Subject: Tender for tunnel reconnaissance robots

Dear design office,

Our army engineers search tunnels that may be mined, flooded or short of air, and today people go in first. We want a tracked robot with a five-axis arm and gripper, a lidar raised on a mast, and a camera head. We will order 100 a year.

With its arm stowed it must pass a 650 mm square hatch, be no longer than 1.0 m and weigh at most 95 kg. It should do 3.5 km/h and climb 30 degrees. The arm must hold 6.8 kg at full reach, at least 1.3 m from its shoulder, in any direction on level ground. The gripper must take objects 110 mm wide.

A shift is 8 hours at a mean 210 W. Power comes from BB-2590 packs, which we stock: 127 x 112 x 62 mm, 28.8 V, 290 Wh. Crews change them without tools. The robot is lifted at one end and lowered on a rope by a handle, which must bear 400 N upward and 850 N forward. Protection is IP65. One push on a stop must halt and hold everything that could hurt someone.

We supply the lidar: 85 mm across, 74 mm high, 18 W, four M3 threads on a 48 mm square. The wrist needs a MIL-STD-1913 rail for accessories.

Price counts for half the award, with a ceiling of 90,000 euros each without the lidar. We tender spares separately, so the running gear's bearings must be stock sizes.

We expect a bidder with machining, welding, sheet metal and electronics assembly in house, and suppliers for castings, forgings, mouldings, composites, extrusions, printed parts, rubber, gears and coatings.

Regards,
Procurement, Engineer Equipment

**Design reasoning**

**A long arm on a short carrier**

The hard requirement is 6.8 kg held at full reach in any direction, by a machine that folds into a metre. I start with the arm. Upper arm 490 mm, forearm 750 mm and 245 mm from the wrist to the open fingers' pads give 1,485 mm. Stowed, the upper arm lies aft, the forearm folds forward beside it, and the gripper hangs between the nose and the handle's bar. Two equal links of 620 mm would share one tube length, but the elbow's gear would then end 572 mm behind the tracks' middle. With the handle's fittings 442 mm ahead, that makes 1,014 mm, and the wrist would fold onto the shoulder. The unequal arm stows in about 885 mm.

The tracks stand on 490 mm centres with 520 mm between axles. I could go wider, but the side frames' screw heads already make 575 mm, and the crew needs hand room in the hatch. The shoulder stands 159 mm behind the front axle. Stretched ahead, the load has a moment of 6.8 x 9.81 x 1.326 = 88 N m about that axle, before the arm's own weight. Half a turn of the turret carries the shoulder forward by twice its offset from the slew axis, so I keep that offset at 39 mm.

**Six packs and only one way out**

8 h x 210 W is 1,680 Wh, or 5.8 packs, so six: 1,740 Wh. They should lie as far aft as the track drives allow, against the arm's moment, and come out as a set. The track drives fill the tail, with 40 mm between them, and the turret stands on the deck. The drawer therefore leaves through the nose, behind a hinged cover with two captive hand knobs. It parts from a blind-mate connector. A bulkhead keeps the packs at the back of the drawer.

**Hull**

The hull is welded aluminium 6061: 12 mm laser-cut sides and tail, a 5 mm belly and a milled nose. Sides of 4 mm steel would weigh the same, but couldn't take the deck's M5 threads in their edges without a welded-on rim. A cast hull needs a pattern and the same machining afterwards, which the price aim doesn't favour at 100 a year. Welding distorts, so the rim gets 1 mm to face off, and the two drive seats are bored in line afterwards. Foam gaskets seal deck, hatch and cover. Rings round the screws of deck and hatch stop the squeeze at a third.

**Tracks**

At 95 kg, 30 degrees and a rolling resistance of 0.1, the pull is 95 x 9.81 x (0.50 + 0.09) = 550 N. Each drive has a 1.05 N m motor and a 40:1 gearbox, rated 36 N m at the sprocket. Two give 2 x 36 / 0.118 = 610 N. At 90 rpm the belt runs 743 mm a turn, or 4.0 km/h.

The belts are rubber, moulded round an endless aramid cord. Their inner lugs engage acetal wheels, routed from plate, and one wheel design serves as sprocket and idler. Acetal guide horns keep the belt on. The idler's slide has 16 mm of take-up. Shafts and wheels run on 6205 bearings, rollers on 6002.

**Five axes and their torque**

At the shoulder the load alone is 6.8 x 9.81 x 1.485 = 99 N m. With the arm's own mass I estimate 184. One reducer size for shoulder and elbow would be cheaper, but the size 25 strain wave unit is good for only 140 N m mean. The shoulder gets size 32, good for 281. Its motor gives 1.85 x 160 x 0.7 = 207 N m.

The elbow bears an estimated 106 N m, against 1.05 x 160 x 0.7 = 118. The wrist bears about 18, against 0.42 x 161 x 0.7 = 47 from its motor and 34 mean for its reducer. All three motors drive hollow reducers directly, so the wires pass through the middle. The shoulder's brake holds 2 x 160 = 320 N m.

The turret turns on a crossed roller bearing. Its gearmotor gives 17 x 76/19 = 68 N m before losses, and I rate it at 60. On level ground it only accelerates the arm; an 8 degree cross slope asks about 190 x sin 8° = 26 N m. Wrist roll has 5.2 x 52/16 = 17 N m before losses, rated 15; a load held 100 mm off centre needs 6.7. Camera pan and tilt are in a bought head, rated 0.2 N m an axis.

Joint housings and hubs are milled from 7075, because each needs coaxial seats for bearings, motor or gear. Castings would need those same cuts. The arm's tubes are 45 x 2.5 mm 6061, bonded and screwed to spigots.

**Gripper**

A lead screw draws a rack between two pinions, and parallel links carry the fingers. The pads open to 127 mm. The drive's peak of 3,600 N at the rack gives 3,600/2 x 8/58 = 250 N at each pad when shut, and half that continuously. With rubber at a friction of 0.5, the load needs 67 N. Near full opening the lever shrinks to 9.7 mm and the same peak gives about 1,490 N, so the link pins are hardened stainless 420.

**Wires and the stop**

Cables looped round the joints would snag in a tunnel and limit the turns. The arm's supply and data pass from driver to driver through the hollow joints, with a capsule slip ring at turret, shoulder, elbow and wrist. The stop switch drops the motor contactor and the supply of the track brakes and gate drivers. A transistor also cuts the arm's supply, in case the contactor has welded. All the arm's drives then brake, except the gripper, whose screw locks itself. Computer, radio and camera head stay live, so the operator can still see; the head can still turn. That can pinch a finger between its base and the camera's rounded corner. With 5 mm left between them, the corner's push passes 12 mm from the tilt axis. Servos with a peak of 3 N m would press there with 3/0.012 = 250 N. The head's two servos therefore stall at 0.3 N m, which leaves 25 N, well under the 140 N of steady squeeze that ISO/TS 15066 allows on a finger. On a 30 degree slope the camera asks 0.34 x 9.81 x 0.064 x sin 30° = 0.11 N m of the pan.

**Mast and handle**

The lidar's window begins 529 mm up, above the folded wrist's lid at 491 mm; an accessory plug on that lid just reaches the window's lower edge. The lidar's top is at 582 mm. The handle is a 28 x 2 mm stainless tube. Taken as simply supported between its legs, its bar sees 850 x 296/4 = 63 N m, or 63 MPa at a section modulus of 992 mm³.

**Assembly and service**

Weld, machine and paint the hull. Rails, shelf and boards go in first, then the bench-built drives, the belts, and the side frames with their rollers. The deck closes the hull; mast, computer and radio stand on it. The arm is joined from the shoulder outward, pulling the bus through each link, and the battery drawer, cover and handle come last. The hatch opens over the power board; the boards beyond its edges are harder to reach. For a belt, its outer guide horns, the side frame and the wheels come off.

**Check against the brief**

- Hatch: met, 575 mm wide and 582 mm high. Length: met, about 885 mm.
- Mass: not shown yet. The budget is 80 kg, but my running tally is nearer 86, less than a tenth under the limit of 95. The tally must be finished from the drawn parts, and the first robot weighed.
- Speed: met, 4.0 km/h. Slope: the pull is met; grip and balance are to be tested.
- Reach: met, 1,485 mm.
- Payload: the reducers' mean ratings cover it, but the shoulder's and elbow's motors aren't shown to. A thin load asks 186 of the shoulder's 207 N m and 108 of the elbow's 118, and all four figures are estimates. Before release the arm must be weighed and both drives' efficiency measured; a joint that falls short needs a longer motor. Balance is to be tested. I estimate tipping at 9.3 kg straight ahead, but at 7.8 kg with the turret half round and the arm stretched over the shoulder's back. Nearly shut fingers hold a thin load 35 mm farther out, which adds 2 N m at each pitch joint and takes off another 0.2 kg. The pose then leaves about 3 degrees of slope, and the full load must be lowered there at half speed or less. The arm's controller must therefore bar that pose. Ahead and to the sides the load still goes over the shoulder's front, where tipping starts at (9.3 - 0.2)/6.8 = 1.34 times the load; straight aft the mast blocks that way, so it goes over the shoulder's back with the turret unturned, only 1,485 - 361 = 1,124 mm behind the rear axle. On slopes it must also cut the reach by the inertial unit's tilt, to limits still to be worked out.
- Gripper: met, 127 mm.
- Shift: 1,740/210 = 8.3 h, met with fresh packs only. Cold or aged ones will fall short. With those the crew must change to a second charged set within the shift; whether that is acceptable is a question for the buyer.
- Pack change: met without tools, though the camera under the handle must first be swung aside.
- Handle: the bar is met, at 63 MPa against a yield of about 205 for stainless 304; the whole load path is to be tested.
- IP65: to be tested. The stop: to be tested; only the camera head can still turn, with a harmless 25 N.
- Lidar and rail: met, with four M3 screws on a 48 mm square, and a rail 21.2 mm wide slotted every 10 mm. Running-gear bearings: met, 6205 and 6002.
- Price: not costed; parts and hours must be priced against the 90,000 euros before we bid. The plate hull, the shared wheel, one driver board for four joints and the absence of casting patterns serve it.

Several bought items need their data sheets confirmed before ordering, first the three joint reducers, the shoulder's motor and brake, and the stall torque of the camera head's servos. The roll gearmotor's 5.2 N m is high for 22 mm, and the camera head clears its own base by only 1 mm when it tilts; their makers must confirm both.

The model below still lacks the controller's limits: the bar on the pose with the turret half round, and the reach on slopes. I won't release it without both, nor before the buyer has answered on the second set of packs.

design.py (build123d, millimetres) builds the pieces and their assembly, and ends with product, the parts list, where each made piece names the folder of its shop programs. Its other words: bodies: what moves as one, the first standing still; joins: how the copies of a body hold; joints: a tree, each at 0 in the pose drawn; stops: copies that meet at the end of a range; loops: pins that close a linkage; couples: gears, screws, belts and cables; rolls: how it runs on the floor; order: each copy with the way it comes from, and how far; show: about six seconds of the product at work; along: threaded on before the wire is fixed; yearly: how many are made in a year; spec: the ratings, loads, sizes and flows of such a product; drives: what moves each axis; tools: tool points with their payload; harnesses: wires and cables with their ends, holds and runs, cut to length. Part 1 of 6:

FILE: design.py
"""Tracked tunnel reconnaissance robot: a skid-steer carrier with a five-axis arm, a gripper, a lidar mast and a camera head."""

import math

from build123d import *


def polar(radius, angle):
    return radius * math.cos(math.radians(angle)), radius * math.sin(math.radians(angle))


def circle_of(diameter, count, first=0):
    """The centres of a bolt circle."""
    return [polar(diameter / 2, first + 360 * k / count) for k in range(count)]


def grid(us, vs):
    return [(u, v) for u in us for v in vs]


def about(middle, half):
    return middle - half, middle + half


# ---------------------------------------------------------------- Sizes

# Fasteners and fits
CLEAR = {2: 2.4, 2.5: 2.9, 3: 3.4, 4: 4.5, 5: 5.5, 6: 6.6, 8: 9, 10: 11}  # ISO 273
HEAD = {2: 3.8, 2.5: 4.5, 3: 5.5, 4: 7, 5: 8.5, 6: 10, 8: 13, 10: 16}  # ISO 4762
BUTTON = {2.5: 4.7, 3: 5.7, 4: 7.6, 5: 9.5, 6: 10.5, 8: 14}  # ISO 7380
COUNTERBORE = {2: 4.4, 2.5: 5.5, 3: 6.5, 4: 7.8, 5: 9.5, 6: 11, 8: 14, 10: 18}
LEAD_IN, BACKLASH, PRESS, BOND = 0.5, 0.06, 0.01, 0.03  # a bearing's seat is PRESS tight, a bonded or sliding one has BOND of play
DOWEL_SEAT = {4: 3.97, 10: 9.97}  # reamed, for ISO 2338 m6
BOARD_T = 1.6

# Hull
HULL_X, BELLY_Z, RIM_Z, NOSE_Y = 200, 60, 212, -308
TAIL_Y, WALL, BELLY_T, NOSE_DEPTH, NOSE_WALL, VENT_X = 335, 12, 5, 50, 10, 120
FLOOR_Z, NOSE_BACK, INSIDE_X = BELLY_Z + BELLY_T, NOSE_Y + NOSE_DEPTH, HULL_X - WALL
CHIN_X, CHIN_Z, CHIN_ANGLE = 174, 117, 35
SKID_D, SKID_H, SKIDS_AT = 30, 11, grid((-183, 183), [-241])
RIM_STOCK = 1  # faced off the sealing rim after welding
GASKET_T, DECK_T, DECK_LIP = 1, 4, 2
GASKET_CUT, LIMITER = 1.5, {4: 8, 5: 7.5, 8: 14}  # gaskets are drawn as cut; rings round the screws stop the squeeze at a third
BREAKER_Z, BREAKER_SEAT, BREAKER, BREAKER_STUDS = 125, 4, (19, 40, 45), grid([0], (-12, 12))
DECK_Z = RIM_Z + GASKET_T + DECK_T
RIM_X = HULL_X - WALL / 2
NOSE_SCREWS = grid((-185, -102, 102, 185), [NOSE_Y + 6])
SIDE_SCREWS_Y = (-235, -165, -75, 95, 180, 300)
TAIL_SCREWS = grid((-150, -50, 50, 150), [TAIL_Y - WALL / 2])
DECK_SCREWS = NOSE_SCREWS + grid((-RIM_X, RIM_X), SIDE_SCREWS_Y) + TAIL_SCREWS

# End cover: the door of the battery bay
DOOR_X, DOOR_Z, DOOR_BACK = 163, (62.5, 168), NOSE_Y - GASKET_T
DOOR_T, DOOR_CREASES, DOOR_SLOPES = 18, (102, 132), (12, 20)
KNOB_X, KNOB_Z, KNOB_D, KNOB_GRIP, KNOB_SEAT = 133, 148, 35, (12, 23), DOOR_BACK - 8
HINGE_Y, HINGE_Z, HINGE_W, HINGE_SCREWS_Z = NOSE_Y - 6, DOOR_Z[0] + 4.5, 9, (76, 84)
DOOR_LAND, DOOR_POCKET, DOOR_RUNNER_X, KNOB_BOSS, KNOB_THREAD = 8, 9, 132, 8, 14
KNOB_NECK, KNOB_LENGTH, SLEEVE_SEAT, SLEEVE_THREAD = 8, 19, 12, (4, 8)
HINGE_X = DOOR_X + 0.3 + HINGE_W / 2
DOOR_HEEL, DOOR_OPEN = 3, 131.5  # the heel turns clear of the nose, and the open cover lies on the ground

# Drive cameras
DRIVE_CAM_X, DRIVE_CAM_Z, DRIVE_CAM = 32, 186, (124, 31, 9)
DRIVE_CAM_SCREWS = grid((-56, -7, 11), (-9, 9))
DRIVE_LENS_X, DRIVE_LAMP_X = -32, 36
NECK_SEAT, RING_LEAD, RING_LEAD_ANGLE = 18, 1.5, 20  # the O-ring's lead-in, ISO 3601-2

# Battery bay
PACK = (127, 112, 62)  # BB-2590, lying on its side
AISLE_X, PACKS_Y = 18, (-127, -14.5, 98)
BAY_X, BAY_Z = 150, (73, 139)
TRAY_X, TRAY_Y, TRAY_Z, TRAY_T, TRAY_SIDE, TRAY_END = 147.5, (-295.5, 156.5), 73.5, 2, 20, 58
PACK_Z, TRAY_RELIEF, TRAY_LEAD = TRAY_Z + TRAY_T, 4 * TRAY_T, (16, 6)
HAND_HOLE, HAND_HOLE_Z, HAND_HOLES_X = (100, 28), 102, ([0], (-66, 66))  # in the tray's front and back wall
RAIL_Y, RAIL_TOP, RAIL_SCREWS = (-297, 151), FLOOR_Z + 31, grid([155], (-238, -128, -18, 92))
RAIL_FLARE, RAIL_RELIEF = (4, 20), (9, 48, 7)
TRAY_STOP, TRAY_STOP_X, TRAY_STOP_SCREWS = (20, 40, 50), 116, grid([0], (8, 32))
SPINE_STUDS, SPINE_T, BUFFER, BUFFERS_AT = grid([0], (-90, 70)), 8, 25, grid((-TRAY_STOP_X, TRAY_STOP_X), [110])
PACKS_FRONT, PACK_PAD = PACKS_Y[0] - PACK[1] / 2, (210, 40, 3)  # the packs squeeze the pad by a third
BULKHEAD_X, BULKHEAD_Y, BULKHEAD_T, BULKHEAD_FOOT = TRAY_STOP_X + 1.5, (TRAY_Y[0] + TRAY_T + 0.2, PACKS_FRONT - 2), 3, 28
BULKHEAD_STUDS = grid((-90, -30, 30, 90), [BULKHEAD_Y[1] - 20])
MATE_Z, MATE_WINDOW, MATE_SCREWS_Z, MATE_BRACKET_Y = 106, (11, 27), (88, 124), 172  # drawer connector, 12 ways
MATE_BRACKET, MATE_FOOT_SCREWS = (76, 30, 66, 3), grid((-28, 28), [MATE_BRACKET_Y + 20])

# Tracks
TRACK_X, TRACK_W, WHEELBASE, AXLE_Z = 245, 70, 520, 135
CLEATS, CLEAT_H, CLEAT_ROOT, CLEAT_TOP = 30, 11, (68, 30), (58, 22)
WHEEL_R, WHEEL_W, WHEEL_TEETH, LUG_R, LUG_W = 116, 28, 25, 6, 12
LUG_PITCH = 2 * WHEELBASE / (2 * CLEATS - WHEEL_TEETH)
CORD_R = WHEEL_TEETH * LUG_PITCH / (2 * math.pi)
BELT_R = AXLE_Z - CLEAT_H
CORD_W, CORD_T = 32, 1.2  # between the horns' holes
LINER_R = CORD_R - CORD_T / 2
HORN_X, HORN_D, HORN_H, HORN_ANGLE = 22, 14, 16, 8
HORN_SHOULDER_D, HORN_SHOULDER = 8, 7  # the screw's shoulder seats on the horn when the belt is squeezed by an eighth
WHEEL_IN, WHEEL_OUT = about(TRACK_X, WHEEL_W / 2)
HUB_D, HUB_FLANGE_D, HUB_FLANGE_T, HUB_CAP_T, WHEEL_SCREWS = 64, 92, 8, 5, circle_of(78, 6, 30)
ROLLER_R, ROLLER_BEARING = 30, (15, 32, 9)  # 6002
ROLLERS = grid((-135, -45, 45, 135), [AXLE_Z - WHEEL_R + ROLLER_R]) + [(0, AXLE_Z + WHEEL_R - ROLLER_R)]
FRAME_X, FRAME_T, FRAME_POSTS = TRACK_X + HORN_X + HORN_D / 2 + 3, 6, grid((-110, 110), (98, 180))  # outboard of the horns

# Track drives: places along the axle, from the middle of the hull outward
GEARBOX_D, GEARBOX_X, TRACK_MOTOR_D, TRACK_MOTOR_X, TRACK_BRAKE_X = 80, (96, 168), 90, 54, 20
MOUNT_D, MOUNT_FLANGE_D, MOUNT_FLANGE_T, MOUNT_END = 92, 120, 8, 222
MOUNT_SCREWS, GEARBOX_SCREWS, TRACK_MOTOR_SCREWS = circle_of(106, 6, 30), circle_of(70, 4), circle_of(70, 4, 45)
DRIVE_BEARINGS_X, DRIVE_SEAL_X, SHAFT_KEYS_X = (171, 196), 214, (140, 227)
SHAFT_KEY_FLOORS, SPROCKET_KEYWAY = (6.5, 8.5), (8, 15.8)
GEARBOX_SCREW_SEAT = GEARBOX_X[1] + 19  # for bonded seals: these holes lead into the hull
SLIDE_T, SLIDE_Y, SLIDE_SCREWS_Y, SLIDE_DOWELS_Y = 12, (-22, 160), (66, 130), (48, 112)  # one screw behind the wheel's windows, one beyond its rim
SLIDE_SLACKEN, SLIDE_TAKE_UP = 6, 16  # the take-up is 1.8% of the belt
SPANNER_FLATS, PUSH_BLOCK_Y, PUSH_BLOCK_T, PUSH_BLOCK_SCREWS = 9, SLIDE_Y[1] + SLIDE_SLACKEN + 9, 17, (-14, 14)

# Turret
TURRET_Y, TURRET_X, TURRET_SPAN, TURRET_TOP = -140, 92, (-162, 76), 290
TURRET_SCREWS, TURRET_STUDS = (grid((-76, 76), [y]) for y in (-144, 2))  # studs where the shoulder overhangs
TURRET_LEDGE, TURRET_LEDGE_H, LEDGE_SCREWS = (62, 48), 12, grid((-78, 78), [62])  # these draw the deck up to the base's aft rim
TURRET_BOLTS = TURRET_SCREWS + TURRET_STUDS
BEAM_Y, BEAM = TURRET_Y + TURRET_STUDS[0][1], 20
SLEW_MODULE, SLEW_TEETH, SLEW_KEYWAY = 1.25, (76, 19), (3, 6.4)
SLEW_CENTRES = SLEW_MODULE * sum(SLEW_TEETH) / 2

# Electronics shelf over the battery bay: the middle of each board, and its holes about that
SHELF_X, SHELF_Y, SHELF_Z, SHELF_T, SHELF_POST = 184, (-245, 200), 141, 3, 76
SHELF_TOP, SHELF_SCREWS, BOARD_POST = SHELF_Z + SHELF_T, grid([174], (-215, -20, 180)), 8
POWER_AT, POWER_SIZE, POWER_HOLES = (0, 70), (150, 120), grid((-70, 70), (-55, 55)) + [(-22, 0), (22, 0)]
TRACK_DRIVERS_AT, TRACK_DRIVER_SIZE, TRACK_DRIVER_HOLES = grid((-128, 128), [110]), (70, 100), grid((-30, 30), (-45, 45))
CONTROL_AT, CONTROL_SIZE, CONTROL_HOLES = (20, -65), (80, 64), grid((-35, 35), (-27, 27))
SWITCH_AT, SWITCH_HOLES = (-110, -50), grid((-30, 30), (-45, 45))
CONTACTOR_AT, CONTACTOR_HOLES = (0, 172), grid((-30, 30), [0])
SLEW_DRIVER_AT, DRIVER_POSTS = (85, -205), [polar(31, a) for a in (20, 160, 270)]
SUPPLY_WAY, PACK_STRIP, PACK_STRIPS_X = (-66, 176), (10, 300, 4), (-108, 108)
FUSES_AT, FUSES_WINDOW, FUSES_HOLES = (70, 182), (36, 20), grid((-26, 26), [0])

# Deck and what stands on it
HATCH_X, HATCH_Y, LID_LAP, LID_T = 100, (-20, 180), 14, 3
LID_SCREWS = grid((-HATCH_X - 7, HATCH_X + 7), (-7, 51, 109, 167)) + grid((-40, 40), (HATCH_Y[0] - 7, HATCH_Y[1] + 7))
HANDLE_D, HANDLE_WALL, HANDLE_X, HANDLE_Y, HANDLE_Z = 28, 2, 148, -408, 256
HANDLE_BEND, HANDLE_LEG, HANDLE_SLOPE, HANDLE_BOLTS = 42, 150, 8, (105, 135)
FOOT_X, FOOT_Y, FOOT_SCREWS_Y = (112, HANDLE_X - HANDLE_D / 2), (-312, -262), (-294, -283)
BAND_X, BAIL_D, BAIL_BEND = (-49, 79), 6, 9
FRONT_CAM_X, FRONT_CAM_DROPS = -95, (48, 94)
STOP_AT, STOP_BOX, STOP_SCREWS = (-150, -200), (60, 60, 32), grid((-23, 23), (-23, 23))
RADIO_AT, RADIO, RADIO_SCREWS = (-181, 10), (34, 120, 53), grid([-6], (-66, 66))
WHIP_LENGTH, WHIP_LEAN, RADIO_SOCKET, DECK_GLAND_AT = 210, 14, (8, 14), (-130, -22)  # the lead's loop stands outside the shoulder's sweep
COMPUTER_AT, COMPUTER, PEDESTAL_H, FIN_PITCH, FIN_GAP, FIN_DEPTH = (171, 42), (66, 160, 80), 44, 8, 4.4, 6
COMPUTER_SCREWS, PEDESTAL_SCREWS = grid((-19, 19), (-66, 66)), grid((-14, 14), (-42, 42))
MODULE_SCREWS, PORT_RECESS, INERTIAL_SCREWS = grid((-44, 12), (20, 54)), 7, grid((-18, 18), [0])
CASE_ROOM, MODULE_Y, MODULE_Z, THERMAL_PAD_T, HEAD_WAY = (44, 122), (-51, 19), (6, 63), 0.2, (0, 24)
HEAD_SCREWS, TILT_Z, TILT_CAN, HEAD_X = grid((-21, 21), (-29, 29)), 385, (34, -34, 44), (-93, -35)
HEAD_DEPTH = 52  # the camera's corners swing clear of its base at every tilt
MAST_AT, MAST_D, MAST_WALL, MAST_TOP, MAST_SCREWS = (23, 234), 40, 3, 488, circle_of(62, 4, 45)
LIDAR_D, LIDAR_H, LIDAR_SEAT_H, LIDAR_SCREWS, SEAT_SCREWS = 85, 74, 20, grid((-24, 24), (-24, 24)), circle_of(76, 4)
LIDAR_TURN = -45  # its plug stands out of the elbow's way
DECK_WAYS, DECK_WAY_D, PACKER_Y = [STOP_AT, MAST_AT, (COMPUTER_AT[0], COMPUTER_AT[1] - 18)], 27, (NOSE_Y + 6, NOSE_BACK - 4)
REST_AT, REST_SCREWS = (-49, 294), grid((-28, 28), (-22, 22))

# Arm: where its axes lie when it is stowed
SHOULDER_X, SHOULDER_AFT, SHOULDER_Z = 28, 39, 375  # close to the slew axis, so that the carrier stands under the rated load at every slew angle
UPPER_ARM, UPPER_ARM_FALL, FOREARM, FOREARM_RISE = 490, 0.8, 750, 4.8
TUBE_D, TUBE_WALL, SPIGOT, SPIGOT_BORE, CABLE_WAY = 45, 2.5, 40, 30, 13
HUB_TUBE_Z, ELBOW_TUBE_Z, WRIST_TUBE_Z = 34, -24, -48
ELBOW_CAM_AT, ELBOW_CAM_OFF, ELBOW_CAM_TURN, SADDLE_AT, SADDLE_PIVOT = 310, 51, 138, 280, (30, 33)

# Slewing gear
SLEW_BEARING, SLEW_OUTER_SCREWS, SLEW_INNER_SCREWS = (60, 135, 15), circle_of(120, 8, 22.5), circle_of(74, 6, 30)
SLEW_SEAT, TURRET_CEILING, SLEW_GEAR_Z, SLEW_MOTOR_ANGLE = TURRET_TOP - SLEW_BEARING[2], 245, (249, 263), 180
TURRET_ROOF, SLEW_PLATE_SCREWS, SLEW_MOTOR_SCREWS = TURRET_TOP - 12, grid((-36, 36), (48, 76)), circle_of(42, 4, 45)
PINION_BUSH, SLEW_BUSH_Z = (10, 12, 8), SLEW_GEAR_Z[1] + 2  # the pinion's outer bearing
SHOULDER_FOOT, SHOULDER_FOOT_SCREWS, SHOULDER_WAY = (20, 63), grid((-54, 54), (-27, -78)), (39, -52)
RISER_Z, RISER_SCREWS, GALLERY_W, GALLERY_H = (304, 327), grid((-14, 14), [-16]), 13.2, 7
RISER_TONGUE, TONGUE_TOP, RISER_BEVEL, RISER_GAP = (-22, 12.5), 320, 30, 1  # the tongue is bevelled to pass under the shoulder's gear
GALLERY_END, GALLERY_SEAL, FACE_GROOVE = (SHOULDER_X - SHOULDER_WAY[1], SHOULDER_AFT - SHOULDER_WAY[0]), 9, (2.2, 1.15)  # grooves for 1.5 cord

# Pitch joints, large and small. z runs toward the output, in shoulder and elbow from the housing's face.
# A motor's front bearing starts at "bearing", and its shaft ends at "tip". It is longer by its stack, and its brake by a twin disc.
MOTOR = dict(stator=56, rotor=33.6, winding=(-35, -19), leads=26, bearing=-10.5, tip=10, brake=42, stack=0, twin=0)
LONG_MOTOR = MOTOR | dict(bearing=-18, tip=4, stack=18, twin=4)
WIDE_MOTOR = MOTOR | dict(stator=85, rotor=54, winding=(-37, -12), leads=31, brake=52, twin=4)
LARGE = dict(d=96)
# "body" is where the hub starts, "height" the output above that, "step" the depth of its bore, and "cup" the flexspline's diameter, mouth and bottom.
# The shoulder's unit has the sizes of a CSG-32-2UH: a case 138 across with twelve M6 on 125, and 57 above its seat an output with eight M10 on 55.
SHOULDER_GEAR = LARGE | WIDE_MOTOR | dict(case=138, reducer=113, collar=96, flange=78, pilot=90, body=43, height=14, bore=26, step=5, race=44, cup=(81.2, -2, 39),
                                          bolt=10, bolts=circle_of(55, 8, 22.5), bolt_depth=15, bolt_length=20, web=33,
                                          screw=6, seat=12, length=25, screws=circle_of(125, 12, 15), dowel=polar(62.5, 0))
# The elbow's has those of a CSG-25-2UH: a case 107 across with ten M5 on 96, and 46 above its seat an output with eight M8 on 42.
ELBOW_GEAR = LARGE | LONG_MOTOR | dict(case=107, reducer=86, collar=73, flange=58, pilot=67, body=16, height=30, bore=20, step=4, race=35, cup=(63.5, -2, 30),
                                       bolt=8, bolts=circle_of(42, 8, 22.5), bolt_depth=12, bolt_length=16, web=38,
                                       screw=5, seat=10, length=20, screws=circle_of(96, 10), dowel=polar(48, 54))
CASE_PILOT = 3
# The wrist's unit has the sizes of an SHD-20-2SH: 90 by 19, twelve M3 on 84, and an output ring of 69 with twelve M3 on 61.4. A flange on that ring carries the wrist.
WRIST_FACE, WRIST_PILOT, WRIST_NOSE, WRIST_HAT_D = -7, 1.5, (34, -3), 50.8
SMALL = MOTOR | dict(d=78, reducer=90, body=0, pilot=71, flange=69, height=20, screw=3, seat=WRIST_FACE + 17, length=25, screws=circle_of(84, 12, 15), bolt=4, bolts=circle_of(34, 6, 0))
WRIST_RING_Z, WRIST_RING_SCREWS, WRIST_RING_THREAD, WRIST_FLANGE_D, WRIST_FLANGE_GRIP = WRIST_FACE + 19, circle_of(61.4, 12, 15), 4.5, 74, 4.5
GEAR_FLANGE_T, ELBOW_FLANGE_T = 20, 20
SHOULDER_HUB_RIM, SHOULDER_BOLT_SEAT, SHOULDER_CAP_POSTS = (106, 8), 24, circle_of(70, 4, 45)  # the posts stand between the bolts
# A case is centred by its pilot alone. Its screws carry the torque, and in shoulder and elbow one dowel in a radial slot clocks it.
# A hub is centred by its pilot too, and its screws carry the torque.
DOWEL_DEPTH, DOWEL_FLOAT = 9, 0.8
WRIST_SCALLOP_Z, WRIST_SCALLOP, WRIST_SCALLOP_ANGLE = -20, 12, 20  # it runs out short of the seal's land
REAR_BEARING_Z, ROTOR_SEAT_D, ROTOR_END_Z, SHAFT_FLAT, FLAT_LENGTH = -43, 19.5, -51, 8, 14  # 6803 bearings
SHIM_ROOM, ROTOR_END_PLAY = 1, 0.05  # the wave generator's thrust, either way, goes through a bearing onto a shoulder
ROTOR_SLIDING_SEAT, CAP_GAP = 26.02, 0.6  # the caps' posts end short of the housings
SHIELD_D, SHIELD_Z, FRONT_SHIELD_GAP, BRAKE_T = 70, (-44.5, -38), 0.3, 10
DRIVER_D, DRIVER_CHORD, DRIVER_SPACER, MAGNET_Z = 68.6, 23, 18, -60.5
SOCKET_PEGS = grid(about(-18, 2.35), [-1.25]) + grid([23.75], about(-1.5, 2.35)) + grid(about(0, 3.85), [14.35])
DRIVER_Z = SHIELD_Z[0] - DRIVER_SPACER
HOUSING_END = DRIVER_Z - BOARD_T - DRIVER_SPACER - CAP_GAP
JOINT_WALL, HUB_END, CAP_T, BOSS = 4, 58, 4, 6
PILOT_DEPTH, CABLE_TUBE_WALL, BOSS_HALF, SPIGOT_SINK = 10.5, 1, 24, 4
ROTOR_BEARING_SEAT, SHIELD_NOTCH, LEAD_WINDOW_Y = 26 - PRESS, (19, 17), (19, 37)

# The bus crosses the turret and each pitch joint by a capsule slip ring. z runs from its flange's seat, away from its rotor.
BUS_RING_D, BUS_RING_Z, BUS_RING_FLANGE, BUS_RING_SCREWS, BUS_RING_LEADS_Z = 15.5, (-6.5, 18.5), (25.6, 2), circle_of(21, 3, 30), 13
BUS_ROTOR_END, QUILL_D, QUILL_WALL, OUTPUT_PILOT = -14.5, 9, 1, 26
SLEW_PLATE_Z, TABLE_BUSH_Z = TURRET_CEILING - 4, RISER_Z[0] - 12

# Wrist, about the point where the pitch and roll axes cross
ROLL_X, WRIST_X, WRIST_HALF, WRIST_Z, WRIST_WALL = 5, (-46, 30), 33, (-125, 57), 3
BLOCK_X, BLOCK_DEPTH, BLOCK_Z, BLOCK_PILOT, BLOCK_RIBS, RAIL_Z, RAIL_HOLES = (-53, 50), 100, (-19, 34), 2.5, 12, 1, (-24, 24)
SIDE_HATCH_Z, SIDE_HATCH_SCREWS, SIDE_HATCH_SLOTS = (-119, 28), grid((-24, 24), (-92, -35, 22)), (-79, -68, -57, -46, -24, -13, -2, 9)
SIDE_HATCH_SLOT = (5.3, 1.2)
HOOD_AT, HOOD, HOOD_FLANGE, HOOD_SCREWS = (-7, -90), (44, 46, 18), 3.4, grid((-25, 25), (-19, 21))
TOP_SCREWS, ROLL_BLOCK_SCREWS = grid((-32, 10), [WRIST_Z[1] - 4]), grid((-38, 22), [WRIST_Z[0] + 9])
TOP_FITTINGS, ACCESSORY_AT = {"Purge valve": (-12, -14), "Breather": (16, -14)}, (-32, 8)
HOOD_WAY = (-12, 5)
WRIST_DRIVER_SIZE, WRIST_DRIVER_HOLES, WRIST_DRIVER_POST = (66, 56), [(-28, 23), (28, -23), (28, 23), (-12, -23)], 12
ROLL_BEARING, ROLL_BLOCK_H, ROLL_TEETH, ROLL_GEAR_Z, ROLL_MOTOR_AT = (35, 47, 7), 26, (52, 16), (-97, -87), polar(34, 150)  # 6807
ROLL_POSTS, ROLL_PLATE_Z, RING_PLATE_Z = [(-37, -24), (21.5, -24.5), (21.5, 24.5)], (-84, -74), -34
ROLL_POST_D, ROLL_MOTOR_POST, ROLL_SPIGOT, RING_POSTS = 9, (-37, 1.5), (6, 2.5), [(-33, -17), (21.5, -16), (21.5, 16)]
ROLL_BUSHES_Z, ROLL_MOTOR_SCREWS = (WRIST_Z[0] + ROLL_BLOCK_H - PINION_BUSH[2], ROLL_PLATE_Z[0]), circle_of(17, 3)
ROLL_MOTOR_LENGTH, ROLL_BRAKE_LENGTH = 61, 26  # gearbox with motor, and brake with encoder
ROLL_WHEEL_BORE, ROLL_KEYWAY, ROLL_KEY_FLOOR, ROLL_KEY_Z = ROLL_BEARING[0] + 0.04, (3, 18.9), 15.7, (-98, -88)  # DIN 6885, 3 x 3 x 10
SPINDLE_TOP, CIRCLIP_GROOVE = -82, (33, 1.6)  # DIN 471, 35 x 1.5
GRIP_MOTOR_D, GRIP_MOTOR_Z, GRIP_MOTOR_SCREWS = 28, (-122, -54), circle_of(22, 2)

# Gripper
INNER_PIVOT, OUTER_PIVOT, LINK, LINK_ANGLE, LINK_W = (14.5, -144), (29.5, -133), 58, 22.5, 11
LINK_T, PALM_HALF, GEAR_HALF, PALM_Z, PINION_TEETH, JOURNAL_D = 4, 17.5, 8, (-170, -126), 16, 7.97
PIN_SEAT, LINK_Y, COVER_SCREWS, RACK_Z = 5.98, PALM_HALF + 0.3, grid((-21.5, 21.5), (-159, -130.5)), (-159.7, -139.3)
CHEEK_Y, GEAR_ROOM, PALM_GASKET_T, GREASE_PORTS = GEAR_HALF + 0.2, ((-17, 17), (-164, -128.7)), 0.4, grid((-8.5, 8.5), [-134])
JOURNAL_BUSH, JOURNAL_SEAL, RACK_BORE, RACK_NUT = (10, 8, 6), (12, 3), 8.1, (12, 2, 16)  # the nut's flange, its thickness and the shank's length
JOURNAL_LIP, LINK_PLAY = 7.5, 0.3  # the play lies between each link and the head of its pin's screw
FINGER_X, FINGER_DROP, BLADE_HALF, KNUCKLE_DROP, PAD = (4, 12), 85, 13, 8, (12, 25, 13)
PAD_VEE, PAD_SQUEEZE = (6, 2.5), 0.7

# Wiring
TIE_MOUNT = (13, 13, 4)
SWITCH_PORTS = {"supply": (20, 28), "radio": (-20, 28), "rear": (0, 28), "front": (-20, -28), "computer": (20, -28), "head": (0, -28), "lidar": (10, -12)}
FREE_LENGTHS = {  # of each harness, stretch by stretch
    "Packs": [130, 75, 105, 75, 36, 115, 65, 60, 70], "Supply": [75, 200, 115, 210], "Breaker feed": [110, 81], "Contactor": [75, 85], "Contactor coil": [65],
    "Stop switch": [70, 155, 120], "Control link": [80], "Switch supply": [75], "Left track supply": [90], "Left track phases": [165],
    "Left track sensors": [110, 70, 75], "Left track CAN": [140, 55], "Right track supply": [90], "Right track phases": [165],
    "Right track sensors": [110, 80, 60], "Right track CAN": [105, 85], "Front drive camera": [60, 60, 95, 140, 90],
    "Rear drive camera": [60, 60, 220, 120, 110], "Computer": [48, 53, 170, 185, 35, 131, 110, 85, 60, 95, 90], "Lidar socket": [325, 136, 150],
    "Lidar": [140, 93, 190, 140], "Radio": [190, 61], "Inertial unit": [460, 85, 185], "Accessory lead": [88], "Arm supply": [110, 160, 115],
    "Slew motor": [42, 75, 110], "Turret feed": [148], "Turret bus": [247], "Shoulder feed": [144], "Elbow feed": [140], "Wrist feed": [100],
    "Upper arm bus": [41, 400, 90], "Forearm bus": [41, 315, 350, 44, 105, 65],
    "Wrist bus": [62], "Shoulder motor": [41, 37], "Elbow motor": [46, 38], "Wrist motor": [41, 34], "Shoulder Hall sensors": [60],
    "Elbow Hall sensors": [59], "Wrist Hall sensors": [55], "Roll motor": [90], "Slip ring": [90], "Grip motor": [17], "Gripper camera": [172], "Accessory socket": [55],
}


# ---------------------------------------------------------------- Features

ADD, CUT, KEEP = Mode.ADD, Mode.SUBTRACT, Mode.INTERSECT
CENTRE = [(0, 0)]
BOTH = (-1, 1)


def frame(origin, z=(0, 0, 1), x=None):
    return Location(Plane(origin, x_dir=x, z_dir=z))


def rect(us, vs, radius=0):
    """A rectangle between two pairs of limits."""
    with BuildSketch() as sketch:
        with Locations((sum(us) / 2, sum(vs) / 2)):
            Rectangle(abs(us[1] - us[0]), abs(vs[1] - vs[0]))
        if radius:
            fillet(sketch.vertices(), radius)
    return sketch.sketch


def discs(diameter, centres=CENTRE):
    with BuildSketch() as sketch:
        with Locations(*centres):
            Circle(diameter / 2)
    return sketch.sketch


def slot(start, end, width):
    with BuildSketch() as sketch:
        SlotCenterPoint((Vector(start) + Vector(end)) / 2, end, width)
    return sketch.sketch


def keyway(width, reach):
    return rect((0, reach), about(0, width / 2))


def flats(across, sides=6, turned=0):
    with BuildSketch() as sketch:
        RegularPolygon(across / 2, sides, major_radius=False, rotation=turned)
    return sketch.sketch


def outline(*corners, edge=fillet):
    """A polygon; a third number at a corner rounds or chamfers it."""
    with BuildSketch() as sketch:
        with BuildLine():
            Polyline(*[corner[:2] for corner in corners], close=True)
        make_face()
        for u, v, size in (corner for corner in corners if len(corner) == 3):
            edge(sketch.vertices().sort_by_distance((u, v, 0))[0], size)
    return sketch.sketch


def pad(axis, sketch, start, end, mode=ADD):
    """Extrudes a sketch from start to end along X (sketch in y, z), Y (x, z) or Z (x, y)."""
    plane = {"X": Plane.YZ.offset(start), "Y": Plane.XZ.offset(-start), "Z": Plane.XY.offset(start)}[axis]
    extrude(plane * sketch, amount=end - start, dir=getattr(Axis, axis).direction, mode=mode)


def holes(axis, diameter, centres, start, end):
    pad(axis, discs(diameter, centres), start, end, CUT)


def counterbores(axis, screw, centres, face, seat, end):
    holes(axis, COUNTERBORE[screw], centres, face, seat)
    holes(axis, CLEAR[screw], centres, seat, end)


def turned(*corners, mode=ADD, at=Location()):
    """Revolves a half section (radius, z) about z; a third number chamfers that corner."""
    revolve(at * (Plane.XZ * outline(*corners, edge=chamfer)), Axis.Z.located(at), mode=mode)


def ring(outside, bore, start, end, mode=ADD):
    turned((bore / 2, start), (outside / 2, start), (outside / 2, end), (bore / 2, end), mode=mode)


def lead_in(diameter, mouth, inward, at=Location()):
    """Chamfers the mouth of a bore that runs along z; inward is 1 or -1."""
    turned((0, mouth), (diameter / 2 + LEAD_IN, mouth), (diameter / 2, mouth + inward * LEAD_IN), (0, mouth + inward * LEAD_IN), mode=CUT, at=at)


def teeth(module, count):
    """An involute spur wheel of 20 degrees, with a tooth on +x."""
    pitch, pressure = module * count / 2, math.radians(20)
    base, root, tip = pitch * math.cos(pressure), pitch - 1.25 * module, pitch + module

    def half(radius):
        roll = math.acos(min(base / radius, 1))
        return math.degrees((math.pi * module / 2 - BACKLASH) / (2 * pitch) + math.tan(pressure) - pressure - math.tan(roll) + roll)

    low = max(base, root)
    with BuildSketch() as sketch:
        with BuildLine():
            for k in range(count):
                middle, step = 360 * k / count, 360 / count
                for side in BOTH:
                    ThreePointArc(*[polar(r, middle + side * half(r)) for r in (low, (low + tip) / 2, tip)])
                    if low > root:
                        Line(polar(root, middle + side * half(low)), polar(low, middle + side * half(low)))
                ThreePointArc(*[polar(tip, middle + a) for a in (-half(tip), 0, half(tip))])
                ThreePointArc(*[polar(root, middle + a) for a in (half(low), step / 2, step - half(low))])
        make_face()
    return sketch.sketch


# ---------------------------------------------------------------- Standard parts


def make_cap_screw(d, length):
    with BuildPart() as part:
        turned((0, -length), (d / 2, -length, d / 10), (d / 2, 0), (HEAD[d] / 2, 0), (HEAD[d] / 2, d, d / 12), (0, d))
        pad("Z", flats(0.8 * d), 0.45 * d, d, CUT)
    return part.part


def make_button_screw(d, length):
    with BuildPart() as part:
        r = BUTTON[d] / 2
        turned((0, -length), (d / 2, -length, d / 10), (d / 2, 0), (r, 0), (0.9 * r, 0.22 * d), (0.45 * r, 0.55 * d), (0, 0.55 * d))
        pad("Z", flats(0.6 * d), 0.2 * d, d, CUT)
    return part.part


def make_set_screw(d, length):
    with BuildPart() as part:
        turned((0, -length), (d / 2, -length, d / 10), (d / 2, 0, d / 10), (0, 0))
        pad("Z", flats(d / 2), -d / 2, 0, CUT)
    return part.part


def make_ring(outside, bore, width):
    """A bearing ring, washer or seal."""
    with BuildPart() as part:
        ring(outside, bore, 0, width)
    return part.part


def make_rotor_bearing(inner):
    seat, land, race = (8.5, 9.95, 11) if inner else (13, 10.05, 11.1)
    with BuildPart() as part:
        turned((seat, 0), (land, 0), (land, 1.5), (race, 2.5), (land, 3.5), (land, 5), (seat, 5))
    return part.part


def make_pin(d, length):
    with BuildPart() as part:
        turned((0, 0), (d / 2, 0, d / 10), (d / 2, length, d / 10), (0, length))
    return part.part


def make_nut(d, across, height):
    with BuildPart() as part:
        pad("Z", flats(across) - discs(d), 0, height)
    return part.part


def make_key(width, height, length):
    """DIN 6885 A, lying along z, its underside on x = 0."""
    with BuildPart() as part:
        pad("X", slot((0, width / 2), (0, length - width / 2), width), 0, height)
    return part.part


def make_o_ring(bore, cord):
    with BuildPart() as part:
        Torus((bore + cord) / 2, cord / 2)
    return part.part


def make_hex_spacer(d, length, stud):
    with BuildPart() as part:
        pad("Z", flats(d + 2), 0, length)
        pad("Z", discs(d), -stud, 0)
        holes("Z", d, CENTRE, length - 7, length)
    return part.part


def make_gland():
    with BuildPart() as part:
        turned((3.4, -8), (6, -8), (6, 5.5), (8.35, 5.5), (8.35, 16), (6, 22), (3.4, 22))
        pad("Z", flats(15) - discs(12), 0, 3.5)
    return part.part


# ---------------------------------------------------------------- Hull


def drive_camera_holes(face, inward):
    """The tapped holes behind a drive camera, and the seats for the two sealed necks, whose mouths are wider than the O-rings."""
    r, flare = NECK_SEAT / 2, RING_LEAD * math.tan(math.radians(RING_LEAD_ANGLE))
    holes("Y", 3, [(inward * (DRIVE_CAM_X + u), DRIVE_CAM_Z + v) for u, v in DRIVE_CAM_SCREWS], face, face + inward * WALL)
    for x in (inward * (DRIVE_CAM_X + u) for u in (DRIVE_LENS_X, DRIVE_LAMP_X)):
        holes("Y", NECK_SEAT, [(x, DRIVE_CAM_Z)], face, face + inward * WALL)
        turned((0, 0), (r + flare, 0), (r, RING_LEAD), (0, RING_LEAD), mode=CUT, at=frame((x, face, DRIVE_CAM_Z), (0, inward, 0)))


def make_hull_nose():
    with BuildPart() as part:
        pad("Y", rect((-HULL_X, HULL_X), (BELLY_Z, RIM_Z)), NOSE_Y, NOSE_BACK)
        half = [(BAY_X + 12, FLOOR_Z, 10), (BAY_X + 12, CHIN_Z + 8, 4), (INSIDE_X, CHIN_Z + 8, 10), (INSIDE_X, RIM_Z - WALL, 10)]
        pad("Y", outline(*half, *[(-x, z, r) for x, z, r in reversed(half)]), NOSE_Y + NOSE_WALL, NOSE_BACK, CUT)
        for x in (-KNOB_X, KNOB_X):  # bosses keep the knobs' threads blind
            pad("Y", rect(about(x, 9), (BAY_Z[1] - 4, KNOB_Z + 9), 4), NOSE_Y + NOSE_WALL, NOSE_Y + NOSE_WALL + KNOB_BOSS)
        pad("Y", rect((-BAY_X, BAY_X), BAY_Z, 4), NOSE_Y, NOSE_BACK, CUT)
        chin = outline((NOSE_Y, CHIN_Z), (NOSE_Y, BELLY_Z), (NOSE_Y + (CHIN_Z - BELLY_Z) * math.tan(math.radians(CHIN_ANGLE)), BELLY_Z))
        for side in BOTH:
            pad("X", chin, side * CHIN_X, side * HULL_X, CUT)
        holes("Y", 8, grid((-KNOB_X, KNOB_X), [KNOB_Z]), NOSE_Y, NOSE_Y + KNOB_THREAD)
        holes("Y", 4, grid((-HINGE_X, HINGE_X), HINGE_SCREWS_Z), NOSE_Y, NOSE_Y + 11)
        drive_camera_holes(NOSE_Y, 1)
        holes("Z", 5, NOSE_SCREWS, RIM_Z - 14, RIM_Z)
        holes("Z", 5, grid([side * sum(FOOT_X) / 2 for side in BOTH], FOOT_SCREWS_Y), RIM_Z - WALL, RIM_Z)
        holes("Z", 8, round_about((0, TURRET_Y), TURRET_SCREWS), RIM_Z - WALL, RIM_Z)
    return part.part


def make_hull_side():
    with BuildPart() as part:
        pad("X", rect((NOSE_BACK, TAIL_Y), (FLOOR_Z, RIM_Z)), -WALL / 2, WALL / 2)
        holes("X", MOUNT_D, [(WHEELBASE / 2, AXLE_Z)], -WALL, WALL)
        for side in BOTH:
            lead_in(MOUNT_D, side * WALL / 2, -side, frame((0, WHEELBASE / 2, AXLE_Z), RIGHT))
        holes("X", 6, [(WHEELBASE / 2 + u, AXLE_Z + v) for u, v in MOUNT_SCREWS], -WALL, WALL)
        holes("X", 8, FRAME_POSTS + [(y - WHEELBASE / 2, AXLE_Z) for y in SLIDE_SCREWS_Y], -WALL, WALL)
        holes("X", 6, [(PUSH_BLOCK_Y - WHEELBASE / 2, AXLE_Z + v) for v in PUSH_BLOCK_SCREWS], -WALL, WALL)
        holes("X", DOWEL_SEAT[10], [(y - WHEELBASE / 2, AXLE_Z) for y in SLIDE_DOWELS_Y], -WALL, WALL)
        holes("X", CLEAR[8], [(BEAM_Y, RIM_Z - BEAM / 2)], -WALL, WALL)
        holes("Z", 5, grid([0], SIDE_SCREWS_Y), RIM_Z - 14, RIM_Z)
    return part.part


def make_hull_tail():
    with BuildPart() as part:
        pad("Y", rect((-INSIDE_X, INSIDE_X), (FLOOR_Z, RIM_Z)), TAIL_Y - WALL, TAIL_Y)
        drive_camera_holes(TAIL_Y, -1)
        holes("Y", 12, [(VENT_X, DRIVE_CAM_Z)], TAIL_Y - WALL, TAIL_Y)  # M12 x 1.5 for the vent
        holes("Y", 12.2, [(0, BREAKER_Z)], TAIL_Y - WALL, TAIL_Y)
        holes("Y", 24, [(0, BREAKER_Z)], TAIL_Y - WALL + BREAKER_SEAT, TAIL_Y)
        holes("Z", 5, TAIL_SCREWS, RIM_Z - 14, RIM_Z)
    return part.part


def make_hull_belly():
    with BuildPart() as part:
        pad("Z", rect((-HULL_X, HULL_X), (NOSE_BACK, TAIL_Y)), BELLY_Z, FLOOR_Z)
        holes("Z", 4, [(side * x, y) for side in BOTH for x, y in RAIL_SCREWS + SHELF_SCREWS] + MATE_FOOT_SCREWS, BELLY_Z, FLOOR_Z)
        holes("Z", 5, SKIDS_AT + [hole for side in BOTH for hole in round_about((side * TRAY_STOP_X, TRAY_Y[1]), TRAY_STOP_SCREWS)], BELLY_Z, FLOOR_Z)
    return part.part


def make_hull_skid():
    with BuildPart() as part:
        turned((0, 0), (SKID_D / 2, 0), (SKID_D / 2, SKID_H, 5), (0, SKID_H))
        counterbores("Z", 5, CENTRE, SKID_H, 5, 0)
    return part.part


def make_vent():
    with BuildPart() as part:
        pad("Z", discs(12), -10, 0)
        pad("Z", flats(16), 0, 3)
        pad("Z", discs(15), 3, 6)
    return part.part

def make_main_switch():
    with BuildPart() as part:
        pad("Z", plate(BREAKER, 2), -BREAKER[2], 0)
        turned((0, 0), (6, 0), (6, 10), (2, 10), (2.5, 22, 1), (0, 22))
        pad("Z", discs(5, BREAKER_STUDS), -BREAKER[2] - 9, -BREAKER[2])
    return part.part


def make_switch_boot():
    with BuildPart() as part:
        pad("Z", flats(16) - discs(12), 0, 5)
        turned((6, 5), (7.5, 5), (7.5, 8), (4.5, 12), (4.5, 20, 1.5), (0, 20), (0, 18.5), (3, 18.5), (3, 11), (6, 7))
    return part.part


def make_end_cover():
    front = DOOR_BACK - DOOR_T
    low, high = (front + abs(end - crease) * math.tan(math.radians(slope)) for end, crease, slope in zip(DOOR_Z, DOOR_CREASES, DOOR_SLOPES))
    with BuildPart() as part:
        facets = (DOOR_BACK, DOOR_Z[1]), (high, DOOR_Z[1]), (front, DOOR_CREASES[1]), (front, DOOR_CREASES[0]), (low, DOOR_Z[0], DOOR_HEEL)
        pad("X", outline((DOOR_BACK, DOOR_Z[0], DOOR_HEEL), *facets, edge=chamfer), -DOOR_X, DOOR_X)
        pad("Y", rect(about(0, DOOR_RUNNER_X), (BAY_Z[0] + 8, BAY_Z[1] - 3), 10), DOOR_BACK - DOOR_POCKET, DOOR_BACK, CUT)  # the tray slides down the lands beside it
        for side in BOTH:  # the knobs draw these lands onto the nose
            pad("Y", rect((side * BAY_X, side * DOOR_X), (DOOR_Z[1] - DOOR_LAND, DOOR_Z[1])), DOOR_BACK, NOSE_Y)
        knobs = grid((-KNOB_X, KNOB_X), [KNOB_Z])
        holes("Y", 20, knobs, front, KNOB_SEAT)
        holes("Y", SLEEVE_SEAT, knobs, KNOB_SEAT, DOOR_BACK)
        for side in BOTH:
            holes("X", DOWEL_SEAT[4], [(HINGE_Y, HINGE_Z)], side * (DOOR_X - 13), side * DOOR_X)
    return part.part


def make_door_gasket():
    face = NOSE_Y - GASKET_CUT
    with BuildPart() as part:
        pad("Y", rect((-DOOR_X + 1, DOOR_X - 1), (HINGE_Z + 1.5, DOOR_Z[1] - DOOR_LAND - 0.5), 3), face, NOSE_Y)
        pad("Y", rect((-BAY_X, BAY_X), BAY_Z, 4), face, NOSE_Y, CUT)
        holes("Y", CLEAR[8], grid((-KNOB_X, KNOB_X), [KNOB_Z]), face, NOSE_Y)
    return part.part


def make_hinge_block():
    with BuildPart() as part:
        pad("Y", rect((-HINGE_W / 2, HINGE_W / 2), (DOOR_Z[0], HINGE_SCREWS_Z[1] + 6)), NOSE_Y - 12, NOSE_Y)
        holes("X", 4.1, [(HINGE_Y, HINGE_Z)], -HINGE_W, HINGE_W)
        holes("Y", CLEAR[4], grid([0], HINGE_SCREWS_Z), NOSE_Y - 12, NOSE_Y)
    return part.part


def make_knob():
    (low, high), collar = KNOB_GRIP, SLEEVE_THREAD[1]
    with BuildPart() as part:
        turned((0, -KNOB_LENGTH), (4, -KNOB_LENGTH, 0.8), (4, -KNOB_NECK), (3.1, -KNOB_NECK), (3.1, collar), (9, collar), (9, low),
               (KNOB_D / 2, low, 1), (KNOB_D / 2, high, 2.5), (0, high))
        holes("Z", 14, circle_of(KNOB_D + 8, 6, 30), low, high)
    return part.part


def make_knob_sleeve():
    """Keeps the knob captive: its neck slides in the tapped top, and once undone its thread draws back under that, flush with the cover's back."""
    (shoulder, top), end, spigot = SLEEVE_THREAD, KNOB_SEAT - DOOR_BACK + 0.5, SLEEVE_SEAT / 2 + 0.02
    with BuildPart() as part:
        turned((0, end), (spigot, end, LEAD_IN), (spigot, 0), (9, 0), (9, top, LEAD_IN), (0, top))
        holes("Z", CLEAR[8], CENTRE, end, shoulder)
        holes("Z", 8, CENTRE, end, top)
    return part.part


def make_drive_camera_bezel():
    width, height, thick = DRIVE_CAM
    with BuildPart() as part:
        pad("Z", rect((-width / 2, width / 2), (-height / 2, height / 2), 6), 0, thick)
        for x in (DRIVE_LENS_X, DRIVE_LAMP_X):
            pad("Z", rect(about(x, 17), (-9.5, 9.5), 2.5), 0, thick, CUT)
            pad("Z", rect(about(x, 19.2), (-11.7, 11.7), 2.5), 0, 6, CUT)
        holes("Z", CLEAR[3], DRIVE_CAM_SCREWS, 0, thick)
    return part.part


def sealed_neck():
    """Goes through the hull's wall, with a groove for a 15 x 1.5 O-ring."""
    turned((0, 0), (8.95, 0), (8.95, -3), (7.85, -3), (7.85, -5.2), (8.95, -5.2), (8.95, -WALL - 2, 1), (0, -WALL - 2))


def make_drive_camera():
    with BuildPart() as part:
        pad("Z", rect((-19, 19), (-11.5, 11.5), 2.5), 0, 6)
        pad("Z", rect((-16.7, 16.7), (-9.2, 9.2), 2.5), 6, 8)
        pad("Z", discs(3.5, grid((-12, 12), (-5.5, 5.5))), 8, 9)
        turned((0, 8), (4, 8), (5.5, 10), (7, 10), (7, 6), (0, 6))
        sealed_neck()
    return part.part


def make_drive_lamp():
    with BuildPart() as part:
        pad("Z", rect((-19, 19), (-11.5, 11.5), 2.5), 0, 6)
        pad("Z", discs(5, grid((-10, 0, 10), (-4, 4))), 6, 8)
        sealed_neck()
    return part.part


# ---------------------------------------------------------------- Battery bay


def channel(us, floor, top, t):
    """The section of a sheet bent up at both ends, with an inside radius of one thickness."""
    a, b = us
    return outline((a, top), (a, floor, 2 * t), (b, floor, 2 * t), (b, top), (b - t, top), (b - t, floor + t, t), (a + t, floor + t, t), (a + t, top))


def mate_window():
    return rect(about(0, MATE_WINDOW[0] / 2 + 0.2), about(MATE_Z, MATE_WINDOW[1] / 2 + 0.2)) + discs(CLEAR[3], grid([0], MATE_SCREWS_Z))


def hand_hole(x):
    length, height = HAND_HOLE
    return slot(*grid(about(x, (length - height) / 2), [HAND_HOLE_Z]), height)


def make_battery_tray():
    top = TRAY_Z + TRAY_SIDE
    with BuildPart() as part:
        pad("Y", channel((-TRAY_X, TRAY_X), TRAY_Z, top, TRAY_T), TRAY_Y[0] + TRAY_RELIEF, TRAY_Y[1] - TRAY_RELIEF)
        for y, side in zip(TRAY_Y, BOTH):
            end = y - side * TRAY_RELIEF
            pad("X", outline((end, top), (end, top - TRAY_LEAD[1]), (end - side * TRAY_LEAD[0], top)), -TRAY_X, TRAY_X, CUT)
        pad("X", channel(TRAY_Y, TRAY_Z, TRAY_Z + TRAY_END, TRAY_T), -TRAY_X + TRAY_RELIEF, TRAY_X - TRAY_RELIEF)
        for y, places in zip(TRAY_Y, HAND_HOLES_X):
            for x in places:
                pad("Y", hand_hole(x), *about(y, TRAY_T), CUT)
        pad("Y", mate_window(), TRAY_Y[1] - TRAY_T, TRAY_Y[1], CUT)
        holes("Z", 3, SPINE_STUDS + BULKHEAD_STUDS, TRAY_Z, PACK_Z)
    return part.part


def make_tray_grip():
    """Edge trim on the bar over the front hand hole."""
    with BuildPart() as part:
        pad("X", rect((-2.5, TRAY_T + 2.5), (-3, 10), 2) - rect((0, TRAY_T), (0, 10)), *about(0, (HAND_HOLE[0] - HAND_HOLE[1]) / 2))
    return part.part


def make_tray_stop():
    """Takes the tray's jolts off its connector. A tray put in back to front meets it with a buffer, and keeps the cover from shutting."""
    with BuildPart() as part:
        pad("Z", rect(about(0, TRAY_STOP[0] / 2), (0, TRAY_STOP[1])), 0, TRAY_STOP[2])
        holes("Z", CLEAR[5], TRAY_STOP_SCREWS, 0, TRAY_STOP[2])
    return part.part


def make_tray_spine():
    """Keeps the two rows of packs apart; the harness is tied to it."""
    with BuildPart() as part:
        pad("Z", rect(about(0, AISLE_X - 0.3), (PACKS_Y[0] - 40, PACKS_Y[2] + 30), 3), PACK_Z, PACK_Z + SPINE_T)
        holes("Z", CLEAR[3], SPINE_STUDS, PACK_Z, PACK_Z + SPINE_T)
    return part.part


def make_pack_bulkhead():
    """Keeps the packs against the tray's back wall. Its wings lead their thrust to the buffers behind the shut cover."""
    (front, back), t, top, toe = BULKHEAD_Y, BULKHEAD_T, TRAY_Z + TRAY_END, BULKHEAD_Y[1] - BULKHEAD_FOOT
    with BuildPart() as part:
        pad("X", outline((back, top), (back, PACK_Z, 2 * t), (toe, PACK_Z), (toe, PACK_Z + t), (back - t, PACK_Z + t, t), (back - t, top)), *about(0, BULKHEAD_X - 4 * t))
        pad("Z", channel(about(0, BULKHEAD_X), -back, -front, t).rotate(Axis.Z, 180), PACK_Z + 4 * t, top)
        holes("Z", CLEAR[3], BULKHEAD_STUDS, PACK_Z, PACK_Z + t)
    return part.part


def make_pack_pad():
    with BuildPart() as part:
        pad("Y", plate(PACK_PAD, 0, (0, PACK_Z + PACK[2] / 2)), BULKHEAD_Y[1], BULKHEAD_Y[1] + PACK_PAD[2])
    return part.part


def make_spine_stud():
    with BuildPart() as part:
        turned((0, 0), (1.5, 0), (1.5, 15, 0.3), (0, 15))
    return part.part


def make_tray_buffer():
    """The shut door squeezes it by a tenth, and so keeps the tray in its socket."""
    with BuildPart() as part:
        turned((0, 0), (BUFFER / 2, 0), (BUFFER / 2, BUFFER, 1), (0, BUFFER))
    return part.part


def make_tray_rail():
    half = (RAIL_Y[1] - RAIL_Y[0]) / 2
    with BuildPart() as part:
        pad("Y", rect((TRAY_X - 2, TRAY_X + 13), (FLOOR_Z, RAIL_TOP)), -half, half)
        pad("Y", rect((TRAY_X - 12, TRAY_X), (FLOOR_Z, TRAY_Z)), -half, half)
        pad("Y", rect((TRAY_X - 3, TRAY_X + 0.3), (TRAY_Z, TRAY_Z + TRAY_SIDE + 0.4)), -half, half, CUT)
        for side in BOTH:  # the mouths are flared, and relieved for the corners of the nose
            mouth, throat = side * half, side * (half - RAIL_FLARE[1])
            pad("Z", outline((TRAY_X + 0.3 + RAIL_FLARE[0], mouth), (TRAY_X + 0.3 - RAIL_FLARE[0], 2 * throat - mouth), (TRAY_X - 12, mouth)), TRAY_Z, RAIL_TOP, CUT)
            pad("Z", plate([2 * size for size in RAIL_RELIEF], 7, (TRAY_X + 13, mouth)), FLOOR_Z, FLOOR_Z + RAIL_RELIEF[2], CUT)
        holes("Z", CLEAR[4], [(x, y - sum(RAIL_Y) / 2) for x, y in RAIL_SCREWS], FLOOR_Z, RAIL_TOP)
    return part.part


def make_socket_bracket():
    y, (width, foot, height, t) = MATE_BRACKET_Y, MATE_BRACKET
    with BuildPart() as part:
        top = FLOOR_Z + height
        pad("X", outline((y, top), (y, FLOOR_Z, 2 * t), (y + foot, FLOOR_Z), (y + foot, FLOOR_Z + t), (y + t, FLOOR_Z + t, t), (y + t, top)), *about(0, width / 2))
        pad("Y", mate_window(), y, y + t, CUT)
        holes("Z", CLEAR[4], MATE_FOOT_SCREWS, FLOOR_Z, FLOOR_Z + t)
    return part.part


def make_blind_mate(length, tail):
    """One half of the tray's connector: its flange on y = 0, its wires toward -y."""
    with BuildPart() as part:
        pad("Y", rect((-7, 7), (MATE_SCREWS_Z[0] - 4, MATE_SCREWS_Z[1] + 4), 2), 0, 6)
        pad("Y", rect(about(0, MATE_WINDOW[0] / 2), about(MATE_Z, MATE_WINDOW[1] / 2)), -tail, length)
        holes("Y", 3, grid([0], MATE_SCREWS_Z), 0, 6)
    return part.part


def make_tray_plug():
    return make_blind_mate(8, 6)


def make_tray_socket():
    return make_blind_mate(MATE_BRACKET_Y - TRAY_Y[1] - 8, 10)


def make_battery():
    with BuildPart() as part:
        pad("Z", rect((0, PACK[0]), about(0, PACK[1] / 2)), 0, PACK[2])
        fillet(part.edges(), 3)
        holes("X", 16, [(28, PACK[2] / 2)], 0, 8)
    return part.part


def make_battery_plug():
    with BuildPart() as part:
        pad("X", discs(16), 0, 8)
        pad("X", discs(24), -8, 0)
    return part.part


# ---------------------------------------------------------------- Running gear


def on_belt(lugs, radius):
    """The place so many lug pitches round the belt from its first pair of horns, z pointing outward."""
    bend = math.pi * CORD_R
    run = (lugs * LUG_PITCH + math.radians(90 + HORN_ANGLE) * CORD_R) % (2 * (bend + WHEELBASE))
    half, run = divmod(run, bend + WHEELBASE)
    angle = 180 - math.degrees(min(run, bend) / CORD_R)
    return Rot(180 * half, 0, 0) * Pos(0, max(run - bend, 0) - WHEELBASE / 2, 0) * Rot(angle, 0, 0) * Pos(0, 0, radius)


def horn_places(radius):
    return [on_belt(lug, radius) * Pos(side * HORN_X, 0, 0) for lug in range(0, 2 * CLEATS, 4) for side in BOTH]


def belt_band(inner, outer, width, mode=ADD):
    ends = (-WHEELBASE / 2, 0), (WHEELBASE / 2, 0)
    pad("X", slot(*ends, 2 * outer) - slot(*ends, 2 * inner), -width / 2, width / 2, mode)


def make_belt_cord():
    """Carries the track's pull and keeps the lugs' pitch."""
    with BuildPart() as part:
        belt_band(*about(CORD_R, CORD_T / 2), CORD_W)
    return part.part


def horn_holes():
    with Locations(*horn_places(BELT_R)):
        Cylinder(HORN_SHOULDER_D / 2 + 0.2, 20, mode=CUT)


def moulded_liner():
    with BuildPart() as part:
        with Locations(*[on_belt(lug, WHEEL_R) for lug in range(2 * CLEATS)]):
            Cylinder(LUG_R, LUG_W, rotation=(0, 90, 0))
        belt_band(WHEEL_R, BELT_R, TRACK_W)
        belt_band(LINER_R, BELT_R, TRACK_W, CUT)
    return part.part


def make_belt_liner():
    """The belt's inner ply, with the lugs. The cord lies on it, and the tread is vulcanised over both, so the cord is buried all round."""
    with BuildPart() as part:
        add(moulded_liner())
        horn_holes()
    return part.part


def moulded_belt():
    with BuildPart() as cleat:
        with BuildSketch(Plane.XY.offset(-2)):
            Rectangle(*CLEAT_ROOT)
        with BuildSketch(Plane.XY.offset(CLEAT_H)):
            Rectangle(*CLEAT_TOP)
        loft()
        fillet(cleat.edges().filter_by(Axis.X).group_by(Axis.Z)[-1], 3)
    with BuildPart() as part:
        belt_band(LINER_R, BELT_R, TRACK_W)
        with Locations(*[on_belt(lug, BELT_R) for lug in range(1, 2 * CLEATS, 2)]):
            add(cleat.part)
        belt_band(*about(CORD_R, CORD_T / 2), CORD_W, CUT)
    return part.part


def make_track_belt():
    with BuildPart() as part:
        add(moulded_belt())
        horn_holes()
    return part.part


def make_guide_horn():
    with BuildPart() as part:
        turned((3, 0), (HORN_D / 2, 0), (HORN_D / 2, -5), (5, -HORN_H), (3, -HORN_H))
    return part.part


def make_horn_screw():
    with BuildPart() as part:
        turned((0, -19), (3, -19, 0.6), (3, -HORN_SHOULDER), (HORN_SHOULDER_D / 2, -HORN_SHOULDER), (HORN_SHOULDER_D / 2, 0),
               (7, 0), (7, 1.6), (5, 2.2), (2.6, 4), (0, 4))
        pad("Z", flats(4), 1, 4, CUT)
    return part.part


def make_track_wheel():
    """Sprocket and idler alike."""
    with BuildPart() as part:
        ring(2 * WHEEL_R, HUB_D, WHEEL_IN, WHEEL_OUT)
        holes("Z", 2 * LUG_R + 1, circle_of(2 * WHEEL_R, WHEEL_TEETH), WHEEL_IN, WHEEL_OUT)
        window = outline((54, -19, 8), (88, -38, 8), (99, 0, 60), (88, 38, 8), (54, 19, 8))
        for k in range(6):
            pad("Z", window.rotate(Axis.Z, 60 * k), WHEEL_IN, WHEEL_OUT, CUT)
        holes("Z", CLEAR[6], WHEEL_SCREWS, WHEEL_IN, WHEEL_OUT)
    return part.part


def wheel_hub(*bore):
    back, seat = WHEEL_IN - HUB_FLANGE_T, HUB_D / 2 - 0.05
    turned((HUB_FLANGE_D / 2, back, 1), (HUB_FLANGE_D / 2, WHEEL_IN), (seat, WHEEL_IN), (seat, WHEEL_OUT - 0.2, 1), *bore)
    holes("Z", 6, WHEEL_SCREWS, back, WHEEL_IN)


def make_sprocket_hub():
    with BuildPart() as part:
        wheel_hub((12.5, WHEEL_OUT - 0.2, LEAD_IN), (12.5, WHEEL_IN - HUB_FLANGE_T, LEAD_IN))
        pad("Z", keyway(*SPROCKET_KEYWAY), WHEEL_IN - HUB_FLANGE_T, WHEEL_OUT, CUT)  # DIN 6885, 8 x 7
    return part.part


def make_idler_hub():
    with BuildPart() as part:
        wheel_hub((26 - PRESS / 2, WHEEL_OUT - 0.2, LEAD_IN), (26 - PRESS / 2, WHEEL_OUT - 30), (21, WHEEL_OUT - 30),
                  (21, WHEEL_IN - HUB_FLANGE_T, LEAD_IN))  # two 6205 bearings behind a 32 x 42 lip seal
    return part.part


def make_sprocket_cap():
    with BuildPart() as part:
        ring(HUB_FLANGE_D, CLEAR[8], WHEEL_OUT, WHEEL_OUT + HUB_CAP_T)
        holes("Z", CLEAR[6], WHEEL_SCREWS, WHEEL_OUT, WHEEL_OUT + HUB_CAP_T)
    return part.part


def make_idler_cap():
    """Closed over the axle's end, and packed with grease."""
    flange, crown = WHEEL_OUT + HUB_CAP_T, WHEEL_OUT + 15
    with BuildPart() as part:
        turned((0, WHEEL_OUT), (HUB_FLANGE_D / 2, WHEEL_OUT), (HUB_FLANGE_D / 2, flange), (27, flange), (27, crown, 2), (0, crown))
        holes("Z", 44, CENTRE, WHEEL_OUT, crown - 3)
        holes("Z", CLEAR[6], WHEEL_SCREWS, WHEEL_OUT, flange)
    return part.part
